Subject: Serving arms for drink kiosks

Hello,

We fit out glazed kiosks for one customer at a time. The next one sells soft ice and drinks in paper cups, with no staff inside. We need a six-axis serving robot arm with its gripper and the round plinth it stands on, sixty a year.

The arm holds a cup under the nozzle, moves it in a small circle while it fills, and sets it down at the hatch. Both places are 600 to 700 mm from the arm's upright axis, with the grip 250 to 450 mm above the counter, anywhere in a 300° sweep. Half a turn should take no more than 2 seconds. Cups are 80 mm across the rim, 56 mm at the foot and 92 mm high, and weigh up to 300 g full. The payload is 3 kg, gripper included. We may fit other tools, so the tool face must follow ISO 9409-1-31.5-4-M5, and we need places for our own brackets.

The glass roof is 1.2 m above the counter, and the arm must not be able to reach it. The plinth may be 620 mm across and 190 mm high. The counter has four M10 fixings on a 150 mm square. Cables and hoses come up inside the plinth from our cabinet below, which has room for electronics, 200 to 240 V single phase and air at 0.4 MPa. Two people must be able to lift everything in, so 30 kg at most.

Drinks will be spilt, everything is wiped down wet, and cleaners lean on the plinth with about 200 N. If power fails or the hatch opens, the arm must stay where it is. It must still know its position in the morning.

This is a mid-priced product: cost matters, but so does a kiosk that stays open. Your machine shop would build it. There is no budget for moulds, and two fitters should manage the assembly with hand tools.

Regards

The designer's answer:

**What the kiosk asks of the arm**

The cup's axis lies 147 mm ahead of the tool face, and the face 65 mm ahead of the wrist centre. A level cup at 700 mm therefore needs the wrist centre 488 mm from the upright axis. I take the full 3 kg as acting at the cup's axis, the farthest place where this gripper carries anything.

The static case is the arm stretched out level. The dynamic case is half a turn in 2 s, which needs 3.1 rad/s² and a top speed of 180°/s.

**Link lengths: keeping the wrist bent**

The shoulder stands 100 mm ahead of the upright axis and 307 mm above the counter. The far, high corner of the working area is then 414 mm from it. Two links of 220 mm would reach that, but the wrist would lie within a degree of straight there. J4 and J6 would share a line, and the small circle could not be made cleanly.

With two links of 260 mm, J5 stays bent between 17° and 67° over the whole area. Longer links would only add torque and bring the roof nearer.

**Hiding the base in the plinth**

J1's motor stands upright beside the axis and drives a hollow reducer by belt, 80 mm away. In line below the reducer it would block the way for the cables. The motor is 114 mm long and hangs from a shelf 118.5 mm above the counter. It ends 1.5 mm above the sole plate, and this sets the plinth's 165 mm height.

The plinth is 560 mm across, which leaves about 165 mm behind the base's sockets for plugs and cable bends. It comes in two halves that close round the base after the arm is bolted down.

**Joints held on both sides**

A one-sided shoulder would need a hollow reducer or an outside loop for the cables. I hold J2, J3 and J5 on two sides. At J2 and J3 the reducer is on the left and a ball bearing on a stub is on the right. The stub's 42 mm bore passes the loom. The belts of J2, J3 and J5 run on the left and the cables on the right.

A J2 motor in line with its reducer would reach at least 184 mm from the middle. Placed crosswise in the turret with a belt, everything stays within 122.5 mm, trim included.

**Getting J6 out of the wrist**

A motor behind the tool face would push the tool out by its own 87 mm. J5 would then hold 3 × 9.81 × 0.299 = 8.8 Nm, more than its rated 7.8. So J6's motor sits in the forearm. A belt and two mitre gears that meet on the J5 axis carry the drive across. The gears come before the 50:1 reduction, so their play is divided by 50 at the tool.

The forearm's prongs are 56 mm apart. J5 uses a bare cup-type gear set, 50 mm across, in the wrist's own bearings.

**Torque at each axis**

All axes have strain wave gears and servo motors. Link masses are estimates.

- J1: about 4 kg m² × 3.1 rad/s² = 12 Nm, against 40 rated. The 400 W motor gives 1.27 × 101 = 128 Nm before losses.
- J2: 3 × 9.81 × 0.73 = 21 Nm for the payload, and about 29 for 11 kg of links, so 50 against 67 rated. The motor gives 127 before losses.
- J3: 14 Nm for the payload and 7 for forearm and wrist, so 21 against 24. The 150 W motor gives 48.
- J4 and J5: 3 × 9.81 × 0.212 = 6.2 Nm, and 0.2 for the wrist, against 7.8. J4's hollow shaft seals drag by about 0.25 Nm, so it gets a 100 W motor and a 30:40 belt: (0.427 − 0.25) × 81 = 14 Nm. J5's 50 W motor gives 13.
- J6: 3.5 Nm holds 3 kg up to 119 mm off its axis. The cup sits almost on it.

J2's peak of 157 Nm, spread over the 150 mm fixing square, puts about 0.5 kN on each of two M10 bolts.

**Holding a soft cup**

The gripper's 25 mm piston with a 10 mm rod gives 165 N at 0.4 MPa. Through a pinion of 7 mm radius and a 71 mm lever each finger presses with 8 N. The fingers have a V with flanks that lean like the cup's wall. At a friction of 0.3 the four flanks carry about 6 N, against 3 N for a full cup.

**Making sixty a year without moulds**

Milled from solid, the upper arm would start as a 21 kg block for a part under 4 kg. The base, turret, upper arm, elbow housing and forearm are sand cast in A356, treated to T6 and then machined. That asks for walls of about 5 mm, 1° of draft, 2 mm of stock on machined faces and rounded cores.

The covers are printed in PA12 with 2 to 2.5 mm walls and painted, so they need no tooling. The plinth is laser-cut 5052 sheet, welded into halves. Rings, stubs and shafts are turned. The wrist housing is milled from 6061, and the fingers from acetal.

**Spills, cables and air**

The plinth's inner edge rests on a foam ring on a ledge. A rubber V-ring seals the turning output, and a hood over the J1 belt sheds whatever gets through. Side covers sit on foam, and steel sleeves carry the screw heads so that the plastic does not creep.

The drives stay in the cabinet. Inside the arm, loose fine-stranded wires and two 2 mm air tubes are clipped on both sides of each joint that they cross, J1 to J4. They rise through a 25 mm sleeve at J1 and a 15.5 mm sleeve at J4. Two 4 mm hoses run outside, from the forearm to the gripper.

**Assembly and service**

The order is base, J1, turret, upper arm, elbow, forearm hub. The loom is then drawn through and clipped, and the forearm slides on over its last branches. The wrist is built on the bench. Motor plates slide in slots to tension the belts. Stubs settle on their own bearings before their screws are tightened, so no force fit is needed across a fork.

The battery that keeps the turn counts lies under the turret's rear hood, behind three screws.

**Check against the brief**

- Working area: met. The wrist centre reaches 620 mm and a level cup 832 mm, at shoulder height.
- Sweep: met, 340°.
- Half turn in 2 s: met on torque and speed. At 700 mm a cup is then pulled outward with up to 3.14² × 0.7 = 6.9 m/s². In a level cup the drink climbs 40 × 6.9 / 9.81 = 28 mm at the rim, and a full one has under 10 mm free, so it spills. So the controller's path must lean the cup inward by up to 35° as the arm turns, and by 13° along the turn while it speeds up and brakes, since 3.1 × 0.7 = 2.2 m/s² lifts the drink 9 mm as well. The moves in the model don't do this yet. J5 then bends to about 105° of its 120°, and J6 gives the lean along the turn. Whether a full cup still slops over is to be tested.
- 3 kg payload: met for holding it still, at rated torque on all axes, with the load centred on J6's axis, no more than 147 mm ahead of the tool face. J3 then has the least margin. With the load 119 mm off that axis, J3 may have to hold 3 × 9.81 × 0.503 + 7 = 21.8 Nm of its 24. J4 and J5 may each have to hold 3 × 9.81 × 0.243 + 0.2 = 7.4 Nm of their 7.8. The 7 and the 0.2 are estimates, so this case isn't shown until forearm and wrist are weighed. How fast J2 to J6 may move 3 kg must still be worked out.
- Cup grip: to be tested, since it depends on friction.
- Tool face: met, with four M5 on 31.5 mm and a 5 mm pin.
- Brackets: met, with tapped holes on turret, upper arm and elbow.
- Roof: met. With the arm straight up and the wrist tilted a little, the rim of a held cup reaches about 1,085 mm.
- Plinth: met, 560 mm across and 167 mm high over the ring.
- Counter fixings and supplies: met for the arm. The plinth needs six more holes in the counter, for M6 screws from below; the buyer has yet to be asked for them.
- Mass: estimated at 23.9 kg. A link-by-link sum comes nearer 27 kg. Both are under 30; to be weighed.
- 200 N on the plinth: about 2 mm of bending at 60 MPa, to be tested.
- Spills: to be tested.
- Holding and position: met for an arm at rest, by a spring-applied brake and a battery-backed encoder on every axis. How far a moving arm runs on before the brakes stop it is to be tested. The brakes hold through the belts, so a broken belt would let its axis go. At J2 the belt holds 50 / 100 = 0.5 Nm on a pulley of 22.3 mm radius, a pull of 22 N, which is little for a belt 9 mm wide. The handbook, still to be written, must have every belt renewed after two years; those of J1 and J4 lie round the loom, which must be drawn out first. Before anyone cleans under the arm, it is parked empty, with the upper arm level, the forearm 60° down and the gripper level. The gripper's middle is then 307 − 260 × sin 60° = 82 mm above the counter, and a broken belt can drop it no farther. That can still crush a hand, so a block to rest the gripper on must be added to the model.
- No moulds: met, though the five castings need patterns.
- Assembly with hand tools: met, with two aids on the bench. J5's shim is picked from a set that the shop grinds beforehand, 0.4 to 1.1 mm thick in steps of 0.02 mm. The set has yet to be drawn: the model has one shim, ground to the measured gap. The tight bearings are drawn in by a hand-turned M3 screw between two discs. The largest ring is 55 mm across and 6 mm wide, with 0.015 mm of interference and a wall of about 1.5 mm. It presses with 206,000 × 0.015 / 55 × 1.5 / 27.5 = 3.1 MPa, and at a friction of 0.15 it takes 0.15 × 3.1 × π × 55 × 6 = 480 N, or 0.2 × 480 × 0.003 = 0.3 Nm on the screw. The others need about as much or less.
- Cost: not costed.
- A kiosk that stays open: not shown. The life of gears, loom and hose loop must be worked out from the cups served a day, a number to ask of the buyer.

Weak spots I accept:

- The outside hose loop is bent and twisted hard near the ends of J6, so it is a wearing part.
- J1's stop pins bend in a runaway and must be renewed.
- The upper arm can meet the plinth about 28° below level, but the elbow's tail, which reaches 109 mm from J3, can do so from about 14°. The controller must stop the upper arm before that.
- J5 needs a shim picked to suit each arm.
- The waist of the upper arm's left prong carries the highest stress, and must be cast sound. That stress must be worked out before release, fatigue included.

design.py (build123d, millimetres) builds the pieces and their assembly, and ends with product, the parts list, where each made piece names the folder of its shop programs. Its other words: bodies: what moves as one, the first standing still; joins: how the copies of a body hold; joints: a tree, each at 0 in the pose drawn; stops: copies that meet at the end of a range; couples: gears, screws, belts and cables; order: each copy with the way it comes from, and how far; show: about six seconds of the product at work; stands: false if it is held, hung or bolted down; mounted: what a wall, door or bench holds; yearly: how many are made in a year; spec: the ratings, loads, sizes and flows of such a product; drives: what moves each axis; tools: tool points with their payload; harnesses: wires and cables with their ends, holds and runs, cut to length. Part 1 of 4:

FILE: design.py
"""Six-axis serving arm, 3 kg, with cup gripper and pedestal.

Each link is drawn about its own joint: x along the link, y up, z to the robot's right.
The belts of J2, J3 and J5 run under the left covers; the harness and the J6 belt under the right ones.
"""
import math
from collections import defaultdict, namedtuple
from functools import cache, partial

from build123d import *


# ---- Axes and pose
DECK = 165  # top of the pedestal
SHOULDER = (100, 142)  # J2, ahead of J1 and above the deck
UPPER_ARM = 260
FOREARM = 260
WRIST = 65
POSE = {"J1": 7, "J2": 65.5, "J3": -112, "J4": 10, "J5": 47, "J6": -7}  # J2 from level, J3 and J5 from stretched
# The ranges are those of the bare arm; in the kiosk the controller keeps it off the pedestal and off itself
LIMITS = {"J1": (-170, 170), "J2": (-72, 153), "J3": (-130, 130), "J4": (-180, 180), "J5": (-120, 120), "J6": (-360, 360)}

# ---- Bought drives
Motor = namedtuple("Motor", "side length flange pilot pcd screw shaft shaft_l socket_at socket_w socket_h")
MOTOR_400 = Motor(60, 114, 7, 50, 70, 5, 14, 30, 84, 28, 9)
MOTOR_150 = Motor(40, 115, 6, 30, 46, 4, 8, 25, 95, 22, 14)
MOTOR_100 = Motor(40, 95, 6, 30, 46, 4, 8, 25, 60, 22, 14)  # a short-frame series
MOTOR_50 = Motor(40, 87, 6, 30, 46, 4, 8, 25, 52, 22, 14)
SOCKET_L = 14  # power and encoder sockets side by side; they open toward the motor's tail
SOCKET_TURN = {"J1": -90, "J2": 180, "J3": 90, "J4": 0, "J5": 0, "J6": 180}  # of each motor on its plate
# A reducer's flange lies on z = 0, its input looks to +z and its output to -z.
Gear = namedtuple("Gear", "flange flange_t pcd count screw hub hub_h body body_l out out_l out_pcd out_count out_screw shaft shaft_l hollow dowel dowel_at")
GEAR_1 = Gear(110, 13, 102, 12, 4, 60, 4, 0, 0, 90, 24, 77, 8, 4, 38, 37, 29, 4, (38.5, 180))
GEAR_2 = Gear(107, 12, 96, 8, 5, 56, 4, 86, 26, 63, 30, 42, 8, 8, 14, 27, 0, 4, (26, 0))
GEAR_3 = Gear(79, 10, 71, 6, 4, 40, 6, 63, 19, 40, 22, 27, 6, 5, 8, 27, 0, 3, (16, 30))
GEAR_4 = Gear(80, 12, 74, 12, 3, 45, 3, 0, 0, 64, 19, 54, 6, 3, 25, 24, 19, 3, (27, 22.5))
GEAR_6 = Gear(54, 5, 45, 4, 3, 34, 6, 35, 11, 26, 14, 13.5, 4, 3, 6, 29, 0, 3, (8, 180))
SLEEVES = {GEAR_1: (25, 56), GEAR_4: (15.5, 28)}  # acetal liners of the hollow shafts: bore, collar
FLANGE_FLATS = 100  # the J2 reducer is ordered with two flats, which pass the bosses of the cover screws
DOWEL_L, DOWEL_OUT = 8, 4  # one diamond pin clocks each reducer's flange, and one its output
# The pilot centres, so the pin's head bears only on two lands across the radius, and its hole may lie 0.08 nearer or further
PIN_PLAY, PIN_LAND, PIN_WAIST = 0.04, 0.25, 0.6  # comes off the head; width of a land and of the relieved head, in diameters
# J5 is a bare size 14 cup set, 50 across, in the wrist's own bearings: no housed unit fits between the forearm's prongs.
SPLINE_D, SPLINE_T, SPLINE_PCD = 50, 6, 44
FLEX_D, FLEX_L, FLEX_BOSS, FLEX_BOSS_T, FLEX_PCD, FLEX_ROOM = 35.6, 23.5, 23, 2.4, 17, 38
CAM_HUB, CAM_L, CAM_BORE, CAM_PIN = 14, 12, 6, 2
Belt = namedtuple("Belt", "pitch teeth width back sink groove_r groove_h")
BELT_5M = Belt(5, 28, 9, 1.7, 0.57, 1.6, 2.2)
BELT_3M = Belt(3, 44, 6, 1.2, 0.38, 0.95, 1.25)
SPAN = {"J1": 80, "J2": 122.5, "J3": 151.5, "J4": 52.3, "J5": 151.5, "J6": 106.5}  # pulley centres
KEYS = {8: (3, 1.2), 14: (5, 2), 25: (3, 1.2), 38: (4, 1.5)}  # DIN 6885: width, and height over the shaft
CLAMP_L = 7  # slit hub of a pulley
D_SHAFT, D_START, D_SEAT = 5, 38, 43.7  # the two pulleys at the wrist: bore, and where shoulder and end washer bear
FLAT = 0.5  # on the shafts of those pulleys and of the mitre gears
FIT = 0.05  # comes off each spigot
SLIP = 0.02  # comes off a journal that slides into its bearing; also the gap for retaining compound
SNUG = 0.005  # the miniature bearings are pushed in by hand, and so keep their own play
PRESS = 0.015  # interference of the pressed rings
FLOAT = 0.6  # the reducer locates each link; the opposite outer ring slides in its H7 seat
WASHERS = {3: (7, 0.5), 4: (9, 0.8), 5: (10, 1), 8: (15, 1.6)}  # hardened and captive: diameter, thickness
END_WASHERS = {2.5: (8, 0.8), 3: (12, 1), 6: (18, 1.6)}  # the same, large, on the end of a shaft
END_SCREWS = {D_SHAFT: (2.5, 6), 8: (3, 8), 14: (6, 12)}  # by shaft: thread, length
SCREW_COAT = "zinc flake steel"  # of all socket head screws: electroplating would embrittle those of class 12.9 (ISO 4042)
Plate = namedtuple("Plate", "name motor half thick screws travel")  # the slots let it travel each way, to tension the belt
J1_PLATE = Plate("J1 motor plate", MOTOR_400, [(33, 34), (13, 47.5), (-15, 47.5), (-49, 11)], 5, [(-10, 40), (-10, -40), (-40, 0)], 2)
BIG_PLATE = Plate("Motor plate 60", MOTOR_400, [(46, 35), (-23, 35), (-43, 10)], 5, [(39, 28), (39, -28), (-37, 0)], 1)
SMALL_PLATE = Plate("Motor plate 40", MOTOR_50, [(24, 33), (11, 33), (6, 25), (-22, 25)], 4, [(17, 28), (17, -28)], 1)
SUPPORT_BEARING, WRIST_BEARING, SHAFT_BEARING = (50, 65, 7), (25, 42, 9), (6, 13, 5)
J5_BEARING, INPUT_BEARING, TIP_BEARING = (45, 55, 6), (5, 11, 5), (4, 9, 4)
STUB_FLANGE, STUB_T, STUB_PCD, STUB_PILOT, STUB_BORE, STUB_REACH = 80, 4, 73, 66, 42, 10
# Each fork is bored in line; the link in it has a wall between its two seats, which may lie 0.05 apart.
# So the stub is loose in its pilot, and its own bearing centres it before its screws are tightened
STUB_PLAY = 0.2
BEARING_SHOULDER, BEARING_BOSS, OUTPUT_SEAT = 61, 86, 58
SEALS = {"J2": (86, 96, 5), "J3": (63, 71, 5), "J6": (26, 34, 4)}
CLIP_T, CLIP_ARM, CLIP_W = 1.2, 12, 10  # P-clips for the harness
CLIP_SIZES = {"base": 9.5, "turret": 9.5, "cheek": 9.5, "lobe": 9.5, "prong": 8, "elbow": 8, "hub": 6.5}  # as the bundle thins
# Zero of the axes: at 0 degrees a pin slides through J1, J2, J3 and J5, and a key lies in two notches across J4 and J6
ZERO_PIN, ZERO_PIN_J5, ZERO_KEY, ZERO_R, ZERO_ANGLE, ZERO_FLOOR = 3, 2, 6, 61.5, 30, 42
MITRE_TEETH, MITRE_FACE, MITRE_BACK, MITRE_HUB, MITRE_SCREW_AT = 20, 4, 17, 16, 14.5  # module 1

# ---- Castings and covers in general
DRAFT = 1
WALL = 5
CORE_R = 2.5
STOCK = 2  # on machined faces
LEAD_IN = 0.5
SKIN = 2  # wall of the covers
GASKET_T, GASKET_GAP = 2, 1.35  # closed-cell foam, squeezed by a third
LAND, LIP = 4.5, 1.2  # rim of a cover, and the part of it that bears on the casting
SEAM = 88  # side covers of turret and upper arm start here
COVER_H, COVER_BEVEL, COVER_SEAT = 13.5, 9, 4
RIB_H, RIB_FOOT, RIB_TOP = 6, 32, 14
GROOVE_W, GROOVE_H = 4, 1
BOSS_H = 28.5
WELLS, NOTCH = {3: 6.7, 4: 11}, 20  # round the heads of the cover screws; at a rim they run out as notches
LIMITERS = {3: 4.5, 4: 6}  # steel sleeves through cover and gasket, which carry the heads on the casting
TRIMS = {"shoulder": (55, 30), "arm": (49, 27), "forearm": (38, 24)}  # ring and button diameters
TRIM_T, TRIM_SINK, TRIM_FLOOR, TRIM_STEM, TRIM_DOME = 3, 2, 3, 12, 5

# ---- Pedestal and base; the base's heights count from the deck
PEDESTAL_D, PEDESTAL_HOLE, PEDESTAL_T, PEDESTAL_TOP_T, PEDESTAL_GAP = 560, 173, 2, 3, 1.5
LUG_W, LUG_T, LUG_AT, LUG_ANGLES = 26, 8, 265, (15, 90, 165)  # screwed down from under the counter
RING_D, RING_TOP, RING_SEAT, RING_PCD, RING_SPIGOT = 166, 2, -10, 144, 128
RING_LEDGE = 184  # carries the inner edge of the deck on a foam ring
# One buffered pin in the ring and one in the turret meet a degree past each end of J1; a runaway bends their studs, and they are renewed.
STOP_PIN, STOP_PIN_R = (12, 8.5, 8, 10), 75  # diameter, height, thread and its length
BASE_R, BASE_NOSE_R, BASE_SHELF, BASE_REAR = 82, 58, -46.5, -90
COLLAR_END, GUARD_LAP = 56, 12
FOOT, FOOT_T, FOOT_HOLES, FOOT_RIM, FOOT_DOWELS = 180, 12, 150, 12, [(55, 80), (-55, -80)]
SOLE_T, SOLE_SINK, SOLE_LAND = 2.5, 3, 5  # the plate that closes the base from below, its recess, and the width of its gasket's rebate
PANEL_W, PANEL_H, PANEL_T, PANEL_Z = 104, 76, 4, -104  # connector plate
PANEL_SOCKETS, PANEL_AIR, PANEL_POST, PANEL_EARTH = [(-21, 9), (21, 9)], [(-30, -20), (-15, -20)], (CLIP_ARM, -20), (32, -20)
SOCKET_D, SOCKET_HOLES, SOCKET_FLANGE, SOCKET_T = 32, 29.4, 37, 2.5  # MIL-DTL-26482 shell size 20
SOCKET_GASKET, SOCKET_GAP = 0.8, 0.65  # free and squeezed

# ---- Turret
TURRET_FLOOR, TURRET_FLOOR_T = 12, 11
TURRET_REAR, TURRET_FRONT, TURRET_HALF = -85, 66, 67
TURRET_PLAN = [(TURRET_REAR - 5, 22), (-62, TURRET_HALF), (41, TURRET_HALF), (TURRET_FRONT + 7, 24)]
CHEEK_LEAN, CHEEK_R, CHEEK_LOW_R, CHEEK_WAIST_R = 40, 60, 50, 90
CHEEK_IN, CHEEK_SEAT = 62, 70
CHEEK_SCREWS = [(-SPAN["J2"] - 2, 44.5), (-SPAN["J2"] - 2, -44.5), (0, 55), (0, -55)]
CHEEK_POST, CHEEK_EARTH = (-68, CLIP_ARM), (-66, -24)
TURRET_POST, CABLE_WAY = (-39, -36), (40, 62)
BUFFER, BUFFER_AT, BUFFER_PAST = (20, 6, 6, 6), 55, 1.5  # J2's buffers meet the upper arm this far along it, so many degrees past each end
HOOD_SLOPE, HOOD_SILL, HOOD_L = 28, 67, 102
HOOD_PROFILE = [(-20, -5), (HOOD_L + 3, -5), (HOOD_L + 3, 7), (HOOD_L - 10, 22), (38, 23), (-20, 9)]
HOOD_OPENING, ROOF, HOOD_BOSS = [(21, 28), (32, 43), (95, 43)], 4, 14
HOOD_SEATS = {9: [(8, 0)], 15: [(72, 56), (72, -56)]}  # its screws, by the height of their seats
HOOD_SCREWS = [spot for spots in HOOD_SEATS.values() for spot in spots]
APRON_SLOPE, APRON_L, KEY_HOLE_D = -28, 42, 10
TURRET_SIDE_HOLES, CHEEK_RIM_HOLE = [(-52, -71), (-52, -32)], [(SHOULDER[1], 67)]
BOARD_W, BOARD_L, BOARD_T, BOARD_X = 30, 66, 1.6, 46  # on the hood's face
BOARD_HOLES, HOLDER_HOLES = [(9, 28), (9, -28)], [(1, 23.3), (-11, -23.2)]  # the latter for a Keystone 2460 AA holder

# ---- Upper arm
BARREL_R, BARREL_HALF = 59, 60
LOBE_X, LOBE_R, PRONG_R, PRONG_WAIST_R = 118, 53, 50, 380
NECK = (BARREL_R + 1, LOBE_X - 8, LOBE_R + 2)  # radius at J2, length, radius at the lobes
PRONG_IN, PRONG_FLOOR, PRONG_SEAT, HUB_R, HUB_IN = 70, 76, 68, 46, 60
ARM_CROTCH = [(20, 137, 200, PRONG_IN), (41, 119, 200, PRONG_IN), (60, 83, 195, PRONG_IN + 4)]  # height, start, end of the curve, half width
ARM_SCREWS = [(135, 45), (135, -45), (UPPER_ARM - 2, 45), (UPPER_ARM - 2, -45)]
NECK_HOLES = [(62, 44), (62, -44)]
PRONG_BACK_HOLES, PRONG_FRONT_HOLES = [(147, -82), (229, -82)], [(108, 82), (108, -82)]
STOP_LUG = (60, 14)  # reach and half width; the stop block meets it 4 degrees past each end of J3
PRONG_POST, PRONG_EARTH = (153, CLIP_ARM), (152, -16)
LEDGE_SCREW, LEDGE_TOP = (87, CLIP_ARM), 55  # carries a clip inside the right lobe
OUTPUT_WALL = {"J1": 6, "J2": 8, "J3": 5, "J4": 5}  # under the screws of each reducer's output

# ---- Elbow housing
ELBOW_FRONT, ELBOW_REAR, ELBOW_HALF, ELBOW_SEAT = 60, -54, 58, 44
BELLY_Y, BELLY_HALF, BELLY_FRONT = -84, 42, 26
ELBOW_CHIN, ELBOW_WAIST, ELBOW_HIP, ELBOW_SHOULDER, ELBOW_CROWN = -54, -48, -31, 45, 56
TAIL_PROFILE = [(ELBOW_REAR + 8, BELLY_Y - 9), (-83, -71), (-89, -32), (-89, 12), (-81, 40), (-64, ELBOW_CROWN + 1), (ELBOW_REAR + 8, ELBOW_CROWN + 2)]
TAIL_PLAN, TAIL_BEVEL = [(ELBOW_REAR + 8, 64), (-75, 64), (-102, 25)], 18  # below the upper crease the side bevels lean forward by so much
TAIL_SCREWS = [(37, 50), (37, -50), (-76, 35), (-76, -35)]
HATCH = (-8, 58, 60, 1.5)  # middle, length, width, thickness
STOP_X, STOP_PITCH, STOP_T, STOP_GAP = 53, 46, 6, 3
SPARE_PORT = (22, -20)
BOSS_WEB = 40  # joins the J3 boss to the front wall, so that no fin of core sand stands between them
ELBOW_POST, ELBOW_EARTH, J4_STANDOFF = (27, 36), (-18, 47), 25

# ---- Forearm and wrist
FORE_ROOT, FORE_STEP, FORE_NECK = 63, 180, 220
FORE_HALF_H, NOSE_R, FORE_SEAM, FORE_SEAT, FORK_IN = 44, 32.5, 40, 33, 28
FORE_CROTCH = [(28, 184, 214, FORK_IN - STOCK), (47, 160, 208, FORK_IN + 4)]
FORK_FACE = (203, 38)  # the prongs are milled inside, where the wrist swings: start and half height
FORE_COVER_H, FORE_COVER_LOW, FORE_BOSS_H, FORE_BOSS_X = 22.5, 10.5, 30.5, 112
FORE_SCREWS = [(69, 0), (179, 39.5), (179, -39.5), (241, 28.5), (241, -28.5)]
HUB_BLOCK = (70, 56, 18, 7)  # forearm hub: height, width, length, corner
HUB_SCREWS, HUB_PILOT = [(72, 10), (72, -10)], 2
HUB_WAY, HUB_LUG = 18, (-14, -8.5)  # the hole passes the motors' plugs; back and tip of the lug that carries the clip
PLUG_WINDOW, FORE_EARTH = (-17, 15, -37), (86, -29)  # opposite each motor's sockets: from, to, lower edge
AIR_PLATE = (122, 52, 44, 3)  # middle, length, width, thickness
AIR_PORTS, SENSOR_PORT, UNION_HOLE = [(8, 8), (8, -8)], (-9, 0), 8.4
WRIST_R, WRIST_HALF, WRIST_FACE, WRIST_BORE = 31, 27, 33, 23
TRUNNION_SEAT, TRUNNION_FLANGE, TRUNNION_PCD = 21, 40, 33
WRIST_BELT_Z, SPLINE_SEAT = 43.5, 11.5
FORK_CAP = namedtuple("Cap", "flange flange_t pcd count screw body")(58, 3, 52.5, 8, 2.5, 47)  # J5 stub and bearing cap alike
FORK_CAP_END = 38.5
# The gap under the bearing cap is measured with the play of both wrist bearings taken up, and the shim is ground to that less PRELOAD
SHIM_T, SHIM_BLANK, PRELOAD = 0.8, 1.2, 0.02
WAVE_WASHER = (10, 12.7, 0.15, 0.8, 0.6)  # under the cross shaft's floating bearing: bore, outside, thickness, height as drawn and as fitted
GREASE_X, GREASE_SEAT = 9, 29.5  # screw plug over the mitre gears
CAP_L = 18.5
FLANGE_D, FLANGE_T, FLANGE_RECESS, FLANGE_PCD = 40, 8, 20, 31.5  # ISO 9409-1-31.5-4-M5

# ---- Gripper, from the flange's face
ADAPTER_D, ADAPTER_T = 54, 8
GRIPPER_FOOT, GRIPPER_END, GRIPPER_W, GRIPPER_H = 4, 85, 44, 34
GRIPPER_SCREWS = [(21, 7), (21, -7), (-21, 7), (-21, -7)]
JAW_PIVOT, JAW_END, JAW_T, JAW_H, JAW_SCREWS, JAW_OPEN = (76, 14), 107, 8, 12, (94, 102), 25
PINION_R, PORT_X = 7, 50
GRIPPER_PORTS = [(PORT_X, 8), (PORT_X, -8)]
STROKE = round(math.radians(JAW_OPEN) * PINION_R, 2)
SQUEEZE = 0.6  # stroke left when the fingers touch the cup: 6 mm at each finger, so that its wall may yield
FINGER_H, FINGER_T, FINGER_THIN, FINGER_TIP, FINGER_R = 18, 8, 6, 174, 4.5
FINGER_V = 35  # each flank against the tool's axis: steeper than friction, so that the cup is drawn to the middle
CUP_X, CUP_TOP_D, CUP_FOOT_D, CUP_H, CUP_DROP = 147, 80, 56, 92, 38

UP = (Align.CENTER, Align.CENTER, Align.MIN)
DOWN = (Align.CENTER, Align.CENTER, Align.MAX)
FLIP = Rot(180, 0, 0)
PITCH = {2.5: 0.45, 3: 0.5, 4: 0.7, 5: 0.8, 6: 1, 8: 1.25}
TAP_DRILL = {2.5: 2.05, 3: 2.5, 4: 3.3, 5: 4.2, 6: 5, 8: 6.8}
CLEAR = {2.5: 2.9, 3: 3.4, 4: 4.5, 5: 5.5, 6: 6.6, 8: 9}
HEAD = {2.5: (4.5, 2), 3: (5.5, 2.5), 4: (7, 3), 5: (8.5, 4), 6: (10, 5), 8: (13, 6)}  # ISO 4762: head, key


# ---- Planes, patterns and outlines
def side(z):
    """Looks right; sketch (x, y)."""
    return Plane.XY.offset(z)


def left(z):
    """Looks left, z from the middle; sketch (x, -y)."""
    return Plane((0, 0, -z), (1, 0, 0), (0, 0, -1))


def ahead(x):
    """Looks forward; sketch (y, z)."""
    return Plane.YZ.offset(x)


def behind(x):
    """Looks back; sketch (y, -z)."""
    return Plane((x, 0, 0), (0, 1, 0), (-1, 0, 0))


def above(y):
    """Looks up; sketch (x, -z)."""
    return Plane((0, y, 0), (1, 0, 0), (0, 1, 0))


def below(y):
    """Looks down; sketch (x, z)."""
    return Plane((0, y, 0), (1, 0, 0), (0, -1, 0))


def sloped(point, angle):
    return Plane((*point, 0), (*polar(1, angle), 0), (*polar(1, angle + 90), 0))


def polar(r, angle, centre=(0, 0)):
    return centre[0] + r * math.cos(math.radians(angle)), centre[1] + r * math.sin(math.radians(angle))


def bolt_circle(pcd, count, start=None, centre=(0, 0)):
    start = 180 / count if start is None else start
    return [polar(pcd / 2, start + 360 * k / count, centre) for k in range(count)]


def corners(w, h, centre=(0, 0)):
    return [(centre[0] + i * w / 2, centre[1] + j * h / 2) for i, j in ((1, 1), (-1, 1), (-1, -1), (1, -1))]


def shifted(points, dx, dy=0):
    return [(x + dx, y + dy) for x, y in points]


def mirrored(points):
    return [*points, *[(x, -y) for x, y in reversed(points) if y]]


def lean(height):
    """What the draft adds to an outline over this height."""
    return height * math.tan(math.radians(DRAFT))


def outline(points, radius=0, inset=0):
    area = sum(a[0] * b[1] - a[1] * b[0] for a, b in zip(points, [*points[1:], points[0]]))
    with BuildSketch() as s:
        Polygon(*(points if area > 0 else points[::-1]), align=None)
        if inset:
            offset(amount=-inset, kind=Kind.INTERSECTION)
        if radius:
            fillet(s.vertices(), radius)
    return s.sketch


def panel(x0, x1, y0, y1, radius=0):
    return outline([(x0, y0), (x1, y0), (x1, y1), (x0, y1)], radius)


def oblong(w, h, radius=0, centre=(0, 0)):
    return outline(corners(w, h, centre), radius)


def hexagon(across_flats):
    return outline(bolt_circle(across_flats / math.cos(math.pi / 6), 6, 0))


def discs(d, *spots):
    with BuildSketch() as s:
        with Locations(*(spots or [(0, 0)])):
            Circle(d / 2)
    return s.sketch


def bone(x0, r0, x1, r1, waist=0, inset=0):
    """Two round ends joined by hollow arcs of radius waist, or by tangents."""
    r0, r1, span = r0 - inset, r1 - inset, x1 - x0
    if waist:
        a, b = waist + inset + r0, waist + inset + r1
        turn0 = math.degrees(math.acos((a * a + span * span - b * b) / (2 * a * span)))
        turn1 = 180 - math.degrees(math.acos((b * b + span * span - a * a) / (2 * b * span)))
    else:
        turn0 = turn1 = math.degrees(math.acos((r0 - r1) / span))
    p, q, q2, p2 = mirrored([polar(r0, turn0, (x0, 0)), polar(r1, turn1, (x1, 0))])
    with BuildSketch() as s:
        with BuildLine():
            ThreePointArc(p, (x0 - r0, 0), p2)
            ThreePointArc(q2, (x1 + r1, 0), q)
            for start, end in ((p2, q2), (q, p)):
                RadiusArc(start, end, waist + inset) if waist else Line(start, end)
        make_face()
    return s.sketch


# ---- Features of the piece that is being built
def prism(plane, sketch, height, mode=Mode.ADD):
    """Extrudes a sketch from a plane; a negative height goes behind it."""
    return extrude(plane * sketch, abs(height), dir=plane.z_dir * math.copysign(1, height), mode=mode)


def turned(profile, mode=Mode.ADD):
    """Revolves a profile of (diameter, z) about z."""
    return revolve(Plane.XZ * outline([(d / 2, z) for d, z in profile]), Axis.Z, mode=mode)


def tapered(sketch, height, radius=0):
    with BuildPart() as p:
        prism(Plane.XY, sketch, height)
        draft([f for f in p.faces() if abs(f.normal_at().Z) < 0.5], Plane.XY, DRAFT)
        if radius:
            fillet(p.edges().group_by(Axis.Z)[-1], radius)
    return p.part


def drafted(sketch, half):
    """A side outline drawn both ways from the parting at z = 0."""
    with BuildPart() as p:
        add(tapered(sketch, half))
        mirror(about=Plane.XY)
    return p.part


def tray(sketch, floor):
    """The rooms under both side covers, with the radii that a core needs."""
    with BuildSketch() as s:
        add(sketch)
        offset(amount=-CORE_R - 0.5)
        offset(amount=CORE_R + 0.5)
    with BuildPart() as p:
        prism(side(floor), s.sketch, 30)
        fillet(p.edges().group_by(Axis.Z)[0], CORE_R)
        mirror(about=Plane.XY)
    return p.part


def window(rows, end, grow=0):
    """The opening of a fork: oval at the crotch, and scooped out toward both faces."""
    sections = []
    for y, start, middle, half in [*[(-y, *rest) for y, *rest in reversed(rows)], *rows]:
        with BuildSketch() as s:
            with BuildLine():
                add(Pos(middle, 0) * Edge.make_ellipse(middle - start + grow, half + grow, start_angle=90, end_angle=270))
                Polyline((middle, -half - grow), (end, -half - grow), (end, half + grow), (middle, half + grow))
            make_face()
        sections.append(above(y - math.copysign(0.6 * grow, y)) * s.face())
    with BuildPart() as p:
        loft(sections, ruled=True)
    return p.part


# ---- Machined features. Each starts on a plane that looks toward the tool.
Cut = namedtuple("Cut", "kind plane where size depth note")
CENTRE = [(0, 0)]


def face(plane, sketch, note):
    return Cut("face", plane, sketch, 0, 0, note)


def pocket(plane, sketch, radius, depth, note):
    return Cut("pocket", plane, sketch, radius, depth, note)


def walls(plane, sketch, radius, depth, note):
    """A pocket whose middle is cored out."""
    return Cut("walls", plane, sketch, radius, depth, note)


def recess(plane, spots, d, depth, note):
    return Cut("recess", plane, spots, d, depth, note)


def bore(plane, spots, d, depth, note, chamfered=True):
    """An H7 seat, or one that is bored under size for a pressed ring."""
    return Cut("bore" if chamfered else "plain bore", plane, spots, d, depth, note)


def line_bore(plane, spots, d, depth, note):
    """Finishes the far seat of a fork through the near one, in the same set-up."""
    return Cut("line bore", plane, spots, d, depth, note + ", in line")


def rough_bore(plane, spots, d, depth, note):
    """That seat from its own side."""
    return [recess(plane, spots, d - 0.6, depth, note + ", rough"), lead_in(plane, spots, d, note)]


def lead_in(plane, spots, d, note):
    """On the far mouth of a bore."""
    return Cut("lead-in", plane, spots, d, LEAD_IN, note)


def drill(plane, spots, d, depth, note):
    return Cut("drill", plane, spots, d, depth, note)


def ream(plane, spots, d, depth, note, through=True):
    return Cut("ream" if through else "blind ream", plane, spots, d, depth, note)


def tap(plane, spots, m, depth, note, through=False):
    return Cut("tap through" if through else "tap", plane, spots, m, depth, note)


def countersink(plane, spots, m, depth, note):
    return Cut("countersink", plane, spots, CLEAR[m], depth, note)


def machine(cuts):
    for cut in cuts:
        if cut.kind == "face":
            prism(cut.plane, cut.where, 3 * STOCK, Mode.SUBTRACT)
        elif cut.kind in ("pocket", "walls"):
            prism(cut.plane, cut.where, -cut.depth, Mode.SUBTRACT)
        elif cut.kind != "lead-in":
            prism(cut.plane, discs(cut.size, *cut.where), -cut.depth, Mode.SUBTRACT)
        if cut.kind == "tap":
            prism(cut.plane, discs(TAP_DRILL[cut.size], *cut.where), -cut.depth - 2 * PITCH[cut.size], Mode.SUBTRACT)
        if cut.kind == "blind ream":
            prism(cut.plane, discs(cut.size - 0.2, *cut.where), -cut.depth - 0.5, Mode.SUBTRACT)
        if cut.kind == "countersink":
            with Locations(cut.plane), Locations(*cut.where):
                Cone(cut.size / 2, cut.size, cut.size / 2, align=DOWN, mode=Mode.SUBTRACT)
        if cut.kind in ("bore", "lead-in"):
            with Locations(cut.plane), Locations(*cut.where):
                Cone(cut.size / 2, cut.size / 2 + LEAD_IN, LEAD_IN, align=DOWN, mode=Mode.SUBTRACT)


def flange_holes(gear, x=0):
    return bolt_circle(gear.pcd, gear.count, centre=(x, 0))


def output_holes(gear):
    if gear is GEAR_4:  # six of eight places: the forearm's hub is narrower than the circle
        return [spot for k, spot in enumerate(bolt_circle(gear.out_pcd, 8, 0)) if k % 4 != 2]
    return bolt_circle(gear.out_pcd, gear.out_count, 0 if gear is GEAR_3 else None)


def flange_dowel(gear, x=0):
    return [(x + gear.pcd / 2, 0)]


def output_dowel(gear):
    return [polar(*gear.dowel_at)]


def motor_seat(rim, sink, x, plate, wall, joint):
    """Pocket, window and screw holes for a motor on its plate; the window has a notch for the sockets."""
    wide, gap, turn = plate.motor.side, plate.motor.socket_w / 2 + 1.5, SOCKET_TURN[joint]
    with BuildSketch() as opening:
        Rectangle(wide + 2 * plate.travel + 1, wide + 2)
        add(panel(-gap, gap, 0, wide / 2 + plate.motor.socket_h + (plate.travel if turn % 180 else 0) + 0.5), rotation=turn)
        fillet(opening.vertices(), 4.2)
    return [pocket(rim, outline(shifted(mirrored(plate.half), x), 4.2, -plate.travel - 0.5), 4.2, sink, "motor plate seat"),
            pocket(rim, Pos(x, 0) * opening.sketch, 4.2, sink + wall, "motor window"),
            tap(rim.offset(-sink), shifted(plate.screws, x), 4, min(wall, 9.5), "motor plate screws", wall < 9)]


def notch(plane, start, end, depth, joint):
    """Half of the keyway across a joint."""
    with BuildSketch() as s:
        SlotCenterPoint((Vector(start) + Vector(end)) / 2, end, ZERO_KEY)
    return pocket(plane, s.sketch, ZERO_KEY / 2, depth, joint + " zero notch")


# ---- Base (z up from the deck) and pedestal
PANEL = Plane((BASE_REAR, 0, PANEL_Z), (0, -1, 0), (-1, 0, 0))
PANEL_SCREWS = corners(PANEL_W - 10, PANEL_H - 10)
RING_SCREWS = bolt_circle(RING_PCD, 8)[1:-1]
DECK_SEAT = -PEDESTAL_TOP_T - GASKET_GAP
RING_DOWEL = [(-RING_PCD / 2, 0)]
GUARD_ANGLES = (45, -45)
GUARD_SCREWS = [polar(BASE_NOSE_R - 5, angle, (SPAN["J1"], 0)) for angle in GUARD_ANGLES]
SOLE_SEAT = left(DECK - SOLE_SINK)
SOLE_SCREWS = mirrored([(-62, 62), (41, 80), polar(BASE_NOSE_R + 6.5, 45, (SPAN["J1"], 0))])


def base_outline(inset=0):
    return bone(0, BASE_R, SPAN["J1"], BASE_NOSE_R, inset=inset)


def foot_outlines():
    return [oblong(FOOT, FOOT, 15), discs(2 * (BASE_NOSE_R + FOOT_RIM), (SPAN["J1"], 0))]


def sole_opening(grow=0):
    """The two rooms of the base where they meet the sole."""
    return [base_outline(WALL - 2 - grow), panel(BASE_REAR + 7 - grow, 0, 1 - PANEL_W / 2 - grow, PANEL_W / 2 - 1 + grow, 8 + grow)]


def sole_land(grow):
    return Sketch() + sole_opening(grow)


def sole_outline(gap=0):
    return sole_land(SOLE_LAND + 2 + gap) + discs(14 + 2 * gap, *SOLE_SCREWS)


@cache
def base_skin():
    sole, high = -DECK - STOCK, DECK + BASE_SHELF + 2 * STOCK
    with BuildPart() as p:
        with Locations((0, 0, sole)):
            add(tapered(base_outline(-lean(high)), high))
            add(tapered(discs(2 * BASE_R + 2), DECK + RING_SEAT + 2 * STOCK))
            for foot in foot_outlines():
                add(tapered(foot, FOOT_T + STOCK))
            add(tapered(panel(BASE_REAR - STOCK - 2, 0, -PANEL_W / 2 - 4, PANEL_W / 2 + 4, 5), high - 15.5))
    return p.part


@cache
def base_casting():
    with BuildPart() as p:
        add(base_skin())
        with Locations((0, 0, -DECK - STOCK)):
            for room, roof in zip(sole_opening(), (4, 17.5)):
                add(tapered(room, DECK + BASE_SHELF - roof, CORE_R), mode=Mode.SUBTRACT)
        collar = discs(2 * BASE_R - 14) + panel(0, 100, -46, 46) + panel(COLLAR_END, 100, -90, 90) - discs(20, *RING_SCREWS, *RING_DOWEL)
        prism(side(BASE_SHELF + STOCK), collar, 50, Mode.SUBTRACT)
        prism(side(0), discs(62) + oblong(54, 54, 8, (SPAN["J1"], 0)), -70, Mode.SUBTRACT)
    return p.part


def base_cuts():
    shelf = Plane((0, 0, BASE_SHELF + STOCK), (-1, 0, 0), (0, 0, 1))
    return [face(left(DECK), panel(-100, 156, -95, 95), "sole"),
            walls(left(DECK), sole_outline(0.5), 7.5, SOLE_SINK, "sole plate recess"),
            walls(SOLE_SEAT, sole_land(SOLE_LAND), 8, GASKET_GAP, "gasket rebate"),
            tap(SOLE_SEAT, SOLE_SCREWS, 3, 6.5, "sole plate screws"),
            drill(left(DECK), corners(FOOT_HOLES, FOOT_HOLES), 11, FOOT_T, "M10 mounting holes"),
            ream(left(DECK), FOOT_DOWELS, 6, FOOT_T, "dowel holes"),
            face(side(RING_SEAT), oblong(170, 170), "ring seat"),
            bore(side(RING_SEAT), CENTRE, RING_SPIGOT, 4, "ring pilot"),
            tap(side(RING_SEAT), RING_SCREWS, 6, 14, "ring screws"),
            ream(side(RING_SEAT), RING_DOWEL, 6, 8.5, "ring dowel", False),
            *motor_seat(shelf, STOCK, -SPAN["J1"], J1_PLATE, 6, "J1"),
            tap(side(BASE_SHELF + STOCK), GUARD_SCREWS, 3, 6, "belt guard screws"),
            face(PANEL, oblong(PANEL_W + 14, PANEL_H + 56), "connector pad"),
            pocket(PANEL, oblong(PANEL_W - 22, PANEL_H - 18, 7), 7, 10, "connector window"),
            tap(PANEL, PANEL_SCREWS, 4, 12, "connector plate screws", True)]


def make_base():
    with BuildPart() as p:
        add(base_casting())
        machine(base_cuts())
    return p.part


def sole_plate_blank():
    return sole_outline() & (Sketch() + foot_outlines())


def sole_plate_cuts():
    return [countersink(side(SOLE_T), SOLE_SCREWS, 3, SOLE_T, "screw holes")]


def make_sole_plate():
    """It lies clear of the counter, and its screws lie outside the gasket."""
    with BuildPart() as p:
        extrude(sole_plate_blank(), SOLE_T)
        machine(sole_plate_cuts())
    return p.part


def ring_profile():
    c, spigot, low = LEAD_IN, RING_SPIGOT - FIT, RING_SEAT - 3
    inside = [(GEAR_1.flange + 2 * c, low), (GEAR_1.flange, low + c), (GEAR_1.flange, RING_SEAT), (GEAR_1.out + 2, RING_SEAT), (GEAR_1.out + 2, RING_TOP)]
    return [*inside, (RING_D - 2, RING_TOP), (RING_D, RING_TOP - 1), (RING_D, DECK_SEAT), (RING_LEDGE - 1, DECK_SEAT), (RING_LEDGE, DECK_SEAT - c), (RING_LEDGE, RING_SEAT),
            (spigot, RING_SEAT), (spigot, low + c), (spigot - 2 * c, low)]


def ring_cuts():
    return [recess(side(RING_TOP), RING_SCREWS, 12, 6.5, "counterbores"),
            drill(side(RING_TOP - 6.5), RING_SCREWS, CLEAR[6], 5.5, "screw holes"),
            tap(side(RING_TOP), [(STOP_PIN_R, 0)], STOP_PIN[2], RING_TOP - RING_SEAT, "J1 stop pin", True),
            ream(side(RING_TOP), RING_DOWEL, 6, RING_TOP - RING_SEAT, "ring dowel"),
            ream(side(RING_TOP), [(-ZERO_R, 0)], ZERO_PIN, 6, "J1 zero hole", False),
            ream(left(-RING_SEAT), [(-GEAR_1.pcd / 2, 0)], GEAR_1.dowel, DOWEL_OUT + 0.5, "J1 reducer dowel", False),
            tap(left(-RING_SEAT), flange_holes(GEAR_1), GEAR_1.screw, 8.5, "J1 reducer screws")]


def make_base_ring():
    with BuildPart() as p:
        turned(ring_profile())
        machine(ring_cuts())
    return p.part


def make_belt_guard():
    """Sheds what is spilt through the deck: its roof falls outward from an upstand under the ring, and it laps shelf and collar."""
    shelf, top, ring = BASE_SHELF + STOCK, RING_SEAT - 0.3, RING_D - 6
    reach, fall = 2 * (SPAN["J1"] + BASE_NOSE_R + 4), 5

    def roof(drop):
        return [(ring, top - 2 - drop), (reach, top - 2 - fall - drop), (reach, shelf - GUARD_LAP), (0, shelf - GUARD_LAP)]

    def wells(width):  # open to the outside, so that they drain
        return Sketch() + [Pos(*spot) * Rot(0, 0, angle) * bone(0, width / 2, 15, width / 2) for spot, angle in zip(GUARD_SCREWS, GUARD_ANGLES)]

    with BuildPart() as room:
        turned([(0, top - 2 - SKIN), *roof(SKIN)])
        prism(side(shelf), (base_outline(2) & panel(COLLAR_END + 0.5, 150, -90, 90)) - wells(11), 50, Mode.INTERSECT)
    with BuildPart() as p:
        turned([(0, top), (ring, top), *roof(0)])
        prism(side(0), base_outline(-1 - SKIN) & panel(COLLAR_END - GUARD_LAP, 150, -90, 90), -70, Mode.INTERSECT)
        add(room.part, mode=Mode.SUBTRACT)
        prism(side(shelf), base_outline(-1), -GUARD_LAP, Mode.SUBTRACT)
        prism(side(shelf), discs(RING_SPIGOT + 3) + (discs(2 * BASE_R) & panel(0, COLLAR_END + 1, -90, 90)), 50, Mode.SUBTRACT)
        prism(side(shelf), discs(CLEAR[3], *GUARD_SCREWS), 3, Mode.SUBTRACT)
        prism(side(shelf + 3), wells(7), 50, Mode.SUBTRACT)
    return p.part


def connector_plate_blank():
    return oblong(PANEL_W, PANEL_H, 4) - discs(SOCKET_D + 0.5, *PANEL_SOCKETS) - discs(CLEAR[4], *PANEL_SCREWS) - discs(UNION_HOLE, *PANEL_AIR)


def connector_plate_cuts():
    top = side(PANEL_T)
    return [tap(top, [c for s in PANEL_SOCKETS for c in corners(SOCKET_HOLES, SOCKET_HOLES, s)], 3, PANEL_T, "socket screws", True),
            tap(top, [PANEL_POST, PANEL_EARTH], 4, PANEL_T, "clip post and earth screw", True)]


def make_connector_plate():
    with BuildPart() as p:
        extrude(connector_plate_blank(), PANEL_T)
        machine(connector_plate_cuts())
    return p.part


def pedestal_top_blank():
    return (discs(PEDESTAL_D) - discs(PEDESTAL_HOLE)) & panel(-300, 300, PEDESTAL_GAP / 2, 300)


def make_pedestal_top():
    with BuildPart() as p:
        extrude(pedestal_top_blank(), PEDESTAL_TOP_T)
        chamfer(p.edges().group_by(Axis.Z)[-1], LEAD_IN)
    return p.part


def make_pedestal_wall():
    with BuildPart() as p:
        extrude(pedestal_top_blank() - discs(PEDESTAL_D - 2 * PEDESTAL_T), DECK - PEDESTAL_TOP_T)
        seams = p.edges().filter_by(Axis.Z).sort_by(Axis.X)
        chamfer([seams[0], seams[-1]], LEAD_IN)
    return p.part


def lug_blank():
    return oblong(2 * LUG_W, LUG_W, 5, (LUG_AT + LUG_W / 2, 0)) & discs(PEDESTAL_D - 2 * PEDESTAL_T)


def lug_cuts():
    return [tap(side(LUG_T), [(LUG_AT, 0)], 6, LUG_T, "counter screw", True)]


def make_pedestal_lug():
    with BuildPart() as p:
        extrude(lug_blank(), LUG_T)
        machine(lug_cuts())
    return p.part


# ---- Turret
CHEEK = Pos(*SHOULDER) * Rot(0, 0, CHEEK_LEAN)
CREST = polar(HOOD_L, HOOD_SLOPE, (TURRET_REAR, HOOD_SILL))
HOOD = sloped((TURRET_REAR, HOOD_SILL), HOOD_SLOPE)
TURRET_DECK = TURRET_FLOOR + TURRET_FLOOR_T - STOCK  # spot faces inside
BOARD_SCREWS = [(BOARD_X - x, y) for x, y in BOARD_HOLES]
ZERO_HOLE = [polar(STUB_PCD / 2, ZERO_ANGLE)]
KEY_HOLES = [(x, y) for x, y in output_holes(GEAR_1) if x > 0]  # in the apron, over the front J1 screws


def buffer_seat(end, hand):
    """Faces the flat flank of the upper arm just past one end of J2; gives the plane and its slope."""
    flank = math.degrees(math.acos((NECK[0] - NECK[2]) / NECK[1]))
    slope = round(end + hand * (BUFFER_PAST + flank) + 90)
    foot = polar(NECK[0] + BUFFER[1], slope - 90, SHOULDER)
    return sloped(polar(-hand * BUFFER_AT, slope, foot), slope), (slope + 180) % 360 - 180


BUFFER_SEATS = [buffer_seat(end, hand) for end, hand in zip(LIMITS["J2"], (-1, 1))]


def apron_height(x):
    return CREST[1] + (x - CREST[0]) * math.tan(math.radians(APRON_SLOPE))


def cheek_outline(inset=0):
    return bone(-SPAN["J2"], CHEEK_LOW_R, 0, CHEEK_R, CHEEK_WAIST_R, inset)


def hood_opening(inset=0):
    return outline(mirrored(HOOD_OPENING), 6 - inset, inset)


def hood_land(inset=0):
    return hood_opening(inset - LAND - 0.5)


def turret_hull(inset=0):
    sill, sole = (TURRET_REAR, HOOD_SILL + STOCK + 1.5), TURRET_FLOOR - STOCK - 1
    profile = [(TURRET_REAR, sole), (TURRET_FRONT, sole), (TURRET_FRONT, 42), polar(APRON_L + 3, APRON_SLOPE, CREST), polar(-3.5, APRON_SLOPE, CREST), sill]
    with BuildPart() as p:
        add(drafted(outline(profile, inset=inset), TURRET_HALF + 1))
        prism(above(0), outline(mirrored(TURRET_PLAN), 4, inset), SHOULDER[1], Mode.INTERSECT)
        if inset:
            split(bisect_by=above(TURRET_FLOOR + TURRET_FLOOR_T))
            split(bisect_by=HOOD.offset(-ROOF), keep=Keep.BOTTOM)
    return p.part


@cache
def turret_skin():
    """Hull and cheeks, before the gap between the cheeks is cored."""
    with BuildPart() as p:
        add(CHEEK * drafted(cheek_outline(-lean(SEAM)), SEAM + STOCK))
        add(turret_hull())
    return p.part


@cache
def turret_casting():
    with BuildPart() as cheeks:
        add(CHEEK * drafted(cheek_outline(-lean(SEAM)), SEAM + STOCK))
        Box(500, 500, 2 * CHEEK_IN, mode=Mode.SUBTRACT)
    with BuildPart() as p:
        add(turret_hull())
        prism(HOOD.offset(-0.5), oblong(300, 200) - oblong(300, 2 * CHEEK_IN - 3), 10, Mode.SUBTRACT)
        add(cheeks.part)
        add(turret_hull(WALL), mode=Mode.SUBTRACT)
        prism(HOOD.offset(-ROOF - 1), hood_opening() - [oblong(30, 30, 5, (x - 10, y + math.copysign(10, y))) for x, y in BOARD_SCREWS], 15, Mode.SUBTRACT)
        for seat, _ in BUFFER_SEATS:
            prism(seat.offset(STOCK), discs(BUFFER[0]), -STOCK - 1)
            prism(seat.offset(-1), discs(BUFFER[0] + 5), 0.5 - BUFFER[3])
        with Locations(above(TURRET_FLOOR + TURRET_FLOOR_T)):
            Cone(CABLE_WAY[0] / 2, CABLE_WAY[1] / 2, TURRET_FLOOR_T + STOCK + 1, align=DOWN, mode=Mode.SUBTRACT)
        prism(HOOD, discs(HOOD_BOSS, *HOOD_SCREWS), -ROOF - 1)
        add(CHEEK * tray(cheek_outline(4.5) - discs(10, *CHEEK_SCREWS), CHEEK_SEAT + STOCK), mode=Mode.SUBTRACT)
        prism(side(-50), CHEEK * (discs(GEAR_2.body - 2 * STOCK) + oblong(58, 58, 8, (-SPAN["J2"], 0))), -30, Mode.SUBTRACT)
        prism(side(50), CHEEK * (discs(STUB_PILOT - 2 * STOCK) + discs(74, (-SPAN["J2"], 0))), 30, Mode.SUBTRACT)
    return p.part


def flange_outline(gear, gap=0):
    with BuildSketch() as s:
        Circle(gear.flange / 2 + gap)
        Rectangle(200, FLANGE_FLATS + 2 * gap, mode=Mode.INTERSECT)
        fillet(s.vertices().filter_by(lambda v: abs(v.Y) > 1), 8)
    return s.sketch


def reducer_seat(rim, sink, x, gear, wall):
    seat = rim.offset(-sink)
    return [pocket(rim, flange_outline(gear, 0.5), 8, sink, "flange seat") if gear is GEAR_2 else recess(rim, [(x, 0)], gear.flange + 1, sink, "flange seat"),
            tap(seat, flange_holes(gear, x), gear.screw, wall, "flange screws", True)]


def stub_seat(rim, sink, x, wall):
    seat = rim.offset(-sink)
    return [recess(rim, [(x, 0)], STUB_FLANGE + 1, sink, "stub flange seat"),
            tap(seat, bolt_circle(STUB_PCD, 6, 0, (x, 0)), 3, wall, "stub screws", True),
            ream(seat, shifted(ZERO_HOLE, x), ZERO_PIN, wall, "zero hole")]


def turret_cuts():
    lt, rt, wall = Plane(CHEEK * left(SEAM).location), Plane(CHEEK * side(SEAM).location), CHEEK_SEAT - CHEEK_IN
    sink, pilot = SEAM - CHEEK_SEAT, RING_SEAT + GEAR_1.out_l - TURRET_FLOOR
    floor = above(TURRET_FLOOR + TURRET_FLOOR_T)
    return [face(lt, cheek_outline(-2), "left cover face"),
            *reducer_seat(lt, sink, 0, GEAR_2, wall),
            bore(lt.offset(-sink), CENTRE, GEAR_2.body, wall, "flange pilot"),
            line_bore(lt.offset(-SEAM - CHEEK_IN), CENTRE, STUB_PILOT, wall, "stub pilot"),
            ream(lt.offset(-sink), flange_dowel(GEAR_2), GEAR_2.dowel, wall, "reducer dowel"),
            *motor_seat(lt, sink, -SPAN["J2"], BIG_PLATE, wall + 8, "J2"),
            tap(lt, CHEEK_SCREWS, 4, 9, "cover screws"),
            tap(left(TURRET_HALF), TURRET_SIDE_HOLES, 4, WALL, "accessory holes", True),
            face(rt, cheek_outline(-2), "right cover face"),
            *stub_seat(Plane((*SHOULDER, SEAM)), sink, 0, wall),
            *rough_bore(rt.offset(-sink), CENTRE, STUB_PILOT, wall, "stub pilot"),
            recess(rt, [CHEEK_POST, CHEEK_EARTH], 20, sink, "seats of clip post and earth lug"),
            tap(rt.offset(-sink), [CHEEK_POST, CHEEK_EARTH], 4, wall, "clip post and earth screw", True),
            tap(rt, CHEEK_SCREWS, 4, 9, "cover screws"),
            face(below(TURRET_FLOOR), panel(TURRET_REAR - 2, TURRET_FRONT + 2, -SEAM, SEAM), "sole"),
            bore(below(TURRET_FLOOR), CENTRE, GEAR_1.out, pilot, "J1 pilot"),
            drill(below(TURRET_FLOOR + pilot), output_holes(GEAR_1), CLEAR[GEAR_1.out_screw], TURRET_FLOOR_T - pilot, "J1 screws"),
            ream(below(TURRET_FLOOR + pilot), output_dowel(GEAR_1), GEAR_1.dowel, TURRET_FLOOR_T - pilot, "J1 dowel"),
            ream(below(TURRET_FLOOR), [(-ZERO_R, 0)], ZERO_PIN, TURRET_FLOOR_T, "J1 zero hole"),
            tap(below(TURRET_FLOOR), [(TURRET_POST[0], -TURRET_POST[1])], 4, TURRET_FLOOR_T, "clip post", True),
            tap(below(TURRET_FLOOR), [(-STOP_PIN_R, 0)], STOP_PIN[2], TURRET_FLOOR_T, "J1 stop pin", True),
            recess(above(round(CREST[1])), KEY_HOLES, KEY_HOLE_D, 30, "holes for the key"),
            recess(floor, output_holes(GEAR_1), KEY_HOLE_D, TURRET_FLOOR_T - pilot - OUTPUT_WALL["J1"], "J1 screw seats"),
            recess(floor, [TURRET_POST], KEY_HOLE_D, STOCK, "post seat"),
            tap(ahead(SHOULDER[0] + CHEEK_R + 0.5), CHEEK_RIM_HOLE, 3, 5.5, "accessory hole"),
            face(HOOD, panel(-5, HOOD_L + 2, -CHEEK_IN + 0.5, CHEEK_IN - 0.5), "hood face"),
            tap(HOOD, HOOD_SCREWS, 4, ROOF + 3, "hood screws"),
            tap(HOOD, BOARD_SCREWS, 3, ROOF, "board screws", True),
            *[cut for seat, _ in BUFFER_SEATS for cut in (recess(seat.offset(2 * STOCK), CENTRE, BUFFER[0] + 1, 2 * STOCK, "buffer seat"),
                                                          tap(seat, CENTRE, BUFFER[2], BUFFER[3] + 2, "buffer stud", True))]]


def make_turret():
    with BuildPart() as p:
        add(turret_casting())
        machine(turret_cuts())
    return p.part


def hood_skin(inset=0):
    with BuildPart() as p:
        prism(Plane(HOOD.origin, HOOD.x_dir, (0, 0, 1)).offset(-70), outline(HOOD_PROFILE, 3, inset), 140)
        prism(above(0), outline(mirrored(TURRET_PLAN), 4, inset) & panel(TURRET_REAR + inset, 50, -70, 70), SHOULDER[1], Mode.INTERSECT)
        for hand in (1, -1):
            prism(side(hand * (CHEEK_IN - 1 - inset)), CHEEK * cheek_outline(-1.5 - inset), hand * 20, Mode.SUBTRACT)
    return p.part


def rim_notches(spots, d):
    """Each runs out to the long rim beside it, or to the root."""
    with BuildSketch() as s:
        for x, y in spots:
            SlotCenterPoint(*[(x, y + math.copysign(k * NOTCH, y)) if y else (x - k * NOTCH, 0) for k in (0.5, 1)], d)
    return s.sketch

def corner_notches(spots, d):
    return Sketch() + [oblong(d + NOTCH, d + NOTCH, d / 2, [v + math.copysign(NOTCH / 2, v) for v in spot]) for spot in spots]


def screw_wells(plane, holes, wells, seat):
    """Holes for the screws or their sleeves, and wells down to the seats of the heads."""
    prism(plane, holes, seat, Mode.SUBTRACT)
    prism(plane.offset(seat), wells, 50, Mode.SUBTRACT)


def rebate(shape, width=13):
    return shape(LIP) - shape(width)


def make_turret_hood():
    with BuildPart() as room:
        add(hood_skin(SKIN + 0.5))
        prism(HOOD.offset(-10), discs(WELLS[4] + 2 * SKIN, *HOOD_SCREWS) + (hood_land() - hood_land(LAND)), 50, Mode.SUBTRACT)
    with BuildPart() as p:
        add(hood_skin())
        add(room.part, mode=Mode.SUBTRACT)
        split(bisect_by=HOOD)
        prism(HOOD, rebate(hood_land, LAND + 1), GASKET_GAP, Mode.SUBTRACT)
        for seat, spots in HOOD_SEATS.items():
            screw_wells(HOOD, discs(CLEAR[4], *spots), discs(WELLS[4], *spots), seat)
    return p.part


# ---- Upper arm
J3_MOTOR_X = UPPER_ARM - SPAN["J3"]


def prong_outline(inset=0):
    return bone(LOBE_X, LOBE_R, UPPER_ARM, PRONG_R, PRONG_WAIST_R, inset)


def neck_outline(inset=0):
    return bone(0, *NECK, inset=inset)


@cache
def upper_arm_skin():
    """Barrel and prongs, before the window is cored."""
    with BuildPart() as p:
        add(drafted(prong_outline(-lean(SEAM)), SEAM + STOCK))
        add(drafted(neck_outline(), BARREL_HALF))
    return p.part


@cache
def upper_arm_casting():
    output = CHEEK_SEAT - GEAR_2.out_l
    with BuildPart() as room:
        prism(side(WALL - BARREL_HALF), neck_outline(WALL + 0.5), 2 * (BARREL_HALF - WALL))
        fillet(room.edges().filter_by(Plane.XY), CORE_R)
        prism(side(7 - PRONG_FLOOR), discs(2 * (LOBE_R - WALL), (LOBE_X, 0)), 2 * PRONG_FLOOR)
        add(window(ARM_CROTCH, 330, WALL + 0.5), mode=Mode.SUBTRACT)
        prism(side(PRONG_IN), panel(LOBE_X + 22, 200, -60, 60) + discs(14, *ARM_SCREWS[:2]), 20, Mode.SUBTRACT)
        prism(left(BARREL_HALF), discs(GEAR_2.body + 12), output - OUTPUT_WALL["J2"] - STOCK - BARREL_HALF, Mode.SUBTRACT)
        prism(left(BARREL_HALF), discs(2 * BARREL_R - 4), -SEALS["J2"][2] - WALL, Mode.SUBTRACT)  # carries the J2 torque round the seal's seat
        prism(side(BARREL_HALF), discs(BEARING_BOSS), -11, Mode.SUBTRACT)
        prism(side(LEDGE_TOP + STOCK), panel(55, LEDGE_SCREW[0] + 7, LEDGE_SCREW[1] - 4.5, LEDGE_SCREW[1] + 7, 4), -STOCK - 6, Mode.SUBTRACT)
    with BuildPart() as p:
        add(upper_arm_skin())
        add(window(ARM_CROTCH, 330), mode=Mode.SUBTRACT)
        add(tray(prong_outline(4.5) - discs(10, *ARM_SCREWS), PRONG_FLOOR), mode=Mode.SUBTRACT)
        prism(left(HUB_IN), panel(UPPER_ARM - STOP_LUG[0], UPPER_ARM - HUB_R + 6, -STOP_LUG[1], STOP_LUG[1], 3), 14)
        for hand in (1, -1):
            prism(side(hand * HUB_IN), discs(2 * HUB_R, (UPPER_ARM, 0)), hand * 14)
            prism(side(hand * (PRONG_SEAT + STOCK)), discs(76, (UPPER_ARM, 0)), hand * 30, Mode.SUBTRACT)
        add(room.part, mode=Mode.SUBTRACT)
        prism(left(output + 2 * STOCK), discs(GEAR_2.body - STOCK), 30, Mode.SUBTRACT)
        prism(left(55), discs(GEAR_3.body - 2 * STOCK, (UPPER_ARM, 0)) + oblong(38, 38, 6, (J3_MOTOR_X, 0)), 30, Mode.SUBTRACT)
        prism(side(40), discs(BEARING_SHOULDER - 2 * STOCK) + discs(STUB_PILOT - 2 * STOCK, (UPPER_ARM, 0)), 40, Mode.SUBTRACT)
    return p.part


def carried_end(half, output, gear, joint):
    """Both sides of a link between two cheeks; output: how far the reducer's output lies to the left of the middle."""
    wall, seal = OUTPUT_WALL[joint], SEALS[joint]
    return [recess(left(half), CENTRE, gear.body + 2, half - output - 2, "room for the reducer"),
            bore(left(half), CENTRE, seal[1], seal[2], "lip seal seat"),
            bore(left(output + 2), CENTRE, gear.out, 2, "output pilot"),
            drill(left(output), output_holes(gear), CLEAR[gear.out_screw], wall + STOCK, "output screws"),
            ream(left(output), output_dowel(gear), gear.dowel, wall + STOCK, "output dowel"),
            bore(side(half), CENTRE, SUPPORT_BEARING[1], SUPPORT_BEARING[2] + FLOAT, "support bearing seat"),
            recess(side(half - SUPPORT_BEARING[2] - FLOAT), CENTRE, BEARING_SHOULDER, 5, "bearing shoulder"),
            recess(side(wall + STOCK - output), CENTRE, OUTPUT_SEAT, STOCK, "output screw seat"),
            ream(side(half), ZERO_HOLE, ZERO_PIN, 5, "zero hole", False)]


def upper_arm_cuts():
    lt, rt, wall, output = left(SEAM), side(SEAM), PRONG_SEAT - HUB_IN, CHEEK_SEAT - GEAR_2.out_l
    sink = SEAM - PRONG_FLOOR + STOCK
    return [face(lt, prong_outline(-2), "left cover face"),
            *reducer_seat(lt, SEAM - PRONG_SEAT, UPPER_ARM, GEAR_3, wall),
            *rough_bore(left(PRONG_SEAT), [(UPPER_ARM, 0)], GEAR_3.body, wall, "flange pilot"),
            ream(left(PRONG_SEAT), flange_dowel(GEAR_3, UPPER_ARM), GEAR_3.dowel, wall, "reducer dowel"),
            *motor_seat(lt, sink, J3_MOTOR_X, SMALL_PLATE, 6, "J3"),
            tap(lt, ARM_SCREWS, 4, 9, "cover screws"),
            tap(left(BARREL_HALF), NECK_HOLES, 6, WALL, "accessory holes", True),
            face(rt, prong_outline(-2), "right cover face"),
            *stub_seat(rt, SEAM - PRONG_SEAT, UPPER_ARM, wall),
            bore(side(PRONG_SEAT), [(UPPER_ARM, 0)], STUB_PILOT, wall, "stub pilot"),
            line_bore(side(-HUB_IN), [(UPPER_ARM, 0)], GEAR_3.body, wall, "flange pilot"),
            recess(rt, [PRONG_POST, PRONG_EARTH], 22, sink, "seats of clip post and earth lug"),
            tap(rt.offset(-sink), [PRONG_POST, PRONG_EARTH], 4, 7, "clip post and earth screw", True),
            recess(side(LEDGE_TOP + STOCK), [LEDGE_SCREW], 22, STOCK, "clip seat"),
            tap(side(LEDGE_TOP), [LEDGE_SCREW], 4, 6, "clip screw", True),
            tap(rt, ARM_SCREWS, 4, 9, "cover screws"),
            *carried_end(BARREL_HALF, output, GEAR_2, "J2"),
            face(below(-BARREL_R - 0.5), oblong(40, 50), "stump of the gate"),
            tap(above(LOBE_R), PRONG_BACK_HOLES, 3, 14, "accessory holes", True),
            tap(below(-LOBE_R - 1), PRONG_FRONT_HOLES, 3, 9, "accessory holes", True)]


def make_upper_arm():
    with BuildPart() as p:
        add(upper_arm_casting())
        machine(upper_arm_cuts())
    return p.part


# ---- Elbow housing
HATCH_SCREWS = corners(HATCH[1] - 9, HATCH[2] - 10, (HATCH[0], 0))
STOP_SCREWS = [(STOP_X, STOP_PITCH / 2), (STOP_X, -STOP_PITCH / 2)]
J4_POSTS = shifted(SMALL_PLATE.screws, -SPAN["J4"])


def elbow_section(inset=0, stock=0):
    wide, sole = ELBOW_HALF + stock, BELLY_Y - 3 * stock
    half = [(ELBOW_SHOULDER + 0.5, 38), (ELBOW_SHOULDER, ELBOW_HALF - 5), (ELBOW_SHOULDER - 5 - stock, wide), (ELBOW_HIP + stock, wide), (ELBOW_WAIST, BELLY_HALF), (sole, BELLY_HALF)]
    with BuildSketch() as s:
        with BuildLine():
            Polyline(*mirrored(half))
            ThreePointArc(mirrored(half)[-1], (ELBOW_CROWN, 0), half[0])
        make_face()
        if inset:
            offset(amount=-inset, kind=Kind.INTERSECTION)
    return s.sketch


@cache
def elbow_skin():
    extra = STOCK + 1
    front, rear, sole, wide = ELBOW_FRONT + extra, ELBOW_REAR - extra, BELLY_Y - extra, ELBOW_HALF + STOCK
    with BuildPart() as p:
        prism(ahead(-70), elbow_section(stock=STOCK), 140)
        add(drafted(outline([(16, ELBOW_HIP + 5), (36, ELBOW_CHIN + 3), (70, ELBOW_CHIN + 3), (70, ELBOW_HIP + 5)]), wide))
        add(drafted(outline([(rear, sole), (BELLY_FRONT - extra, sole), (front, ELBOW_CHIN + extra), (front, 46), (36, ELBOW_CROWN + 2), (rear, ELBOW_CROWN + 2)]), wide + 1), mode=Mode.INTERSECT)
    return p.part
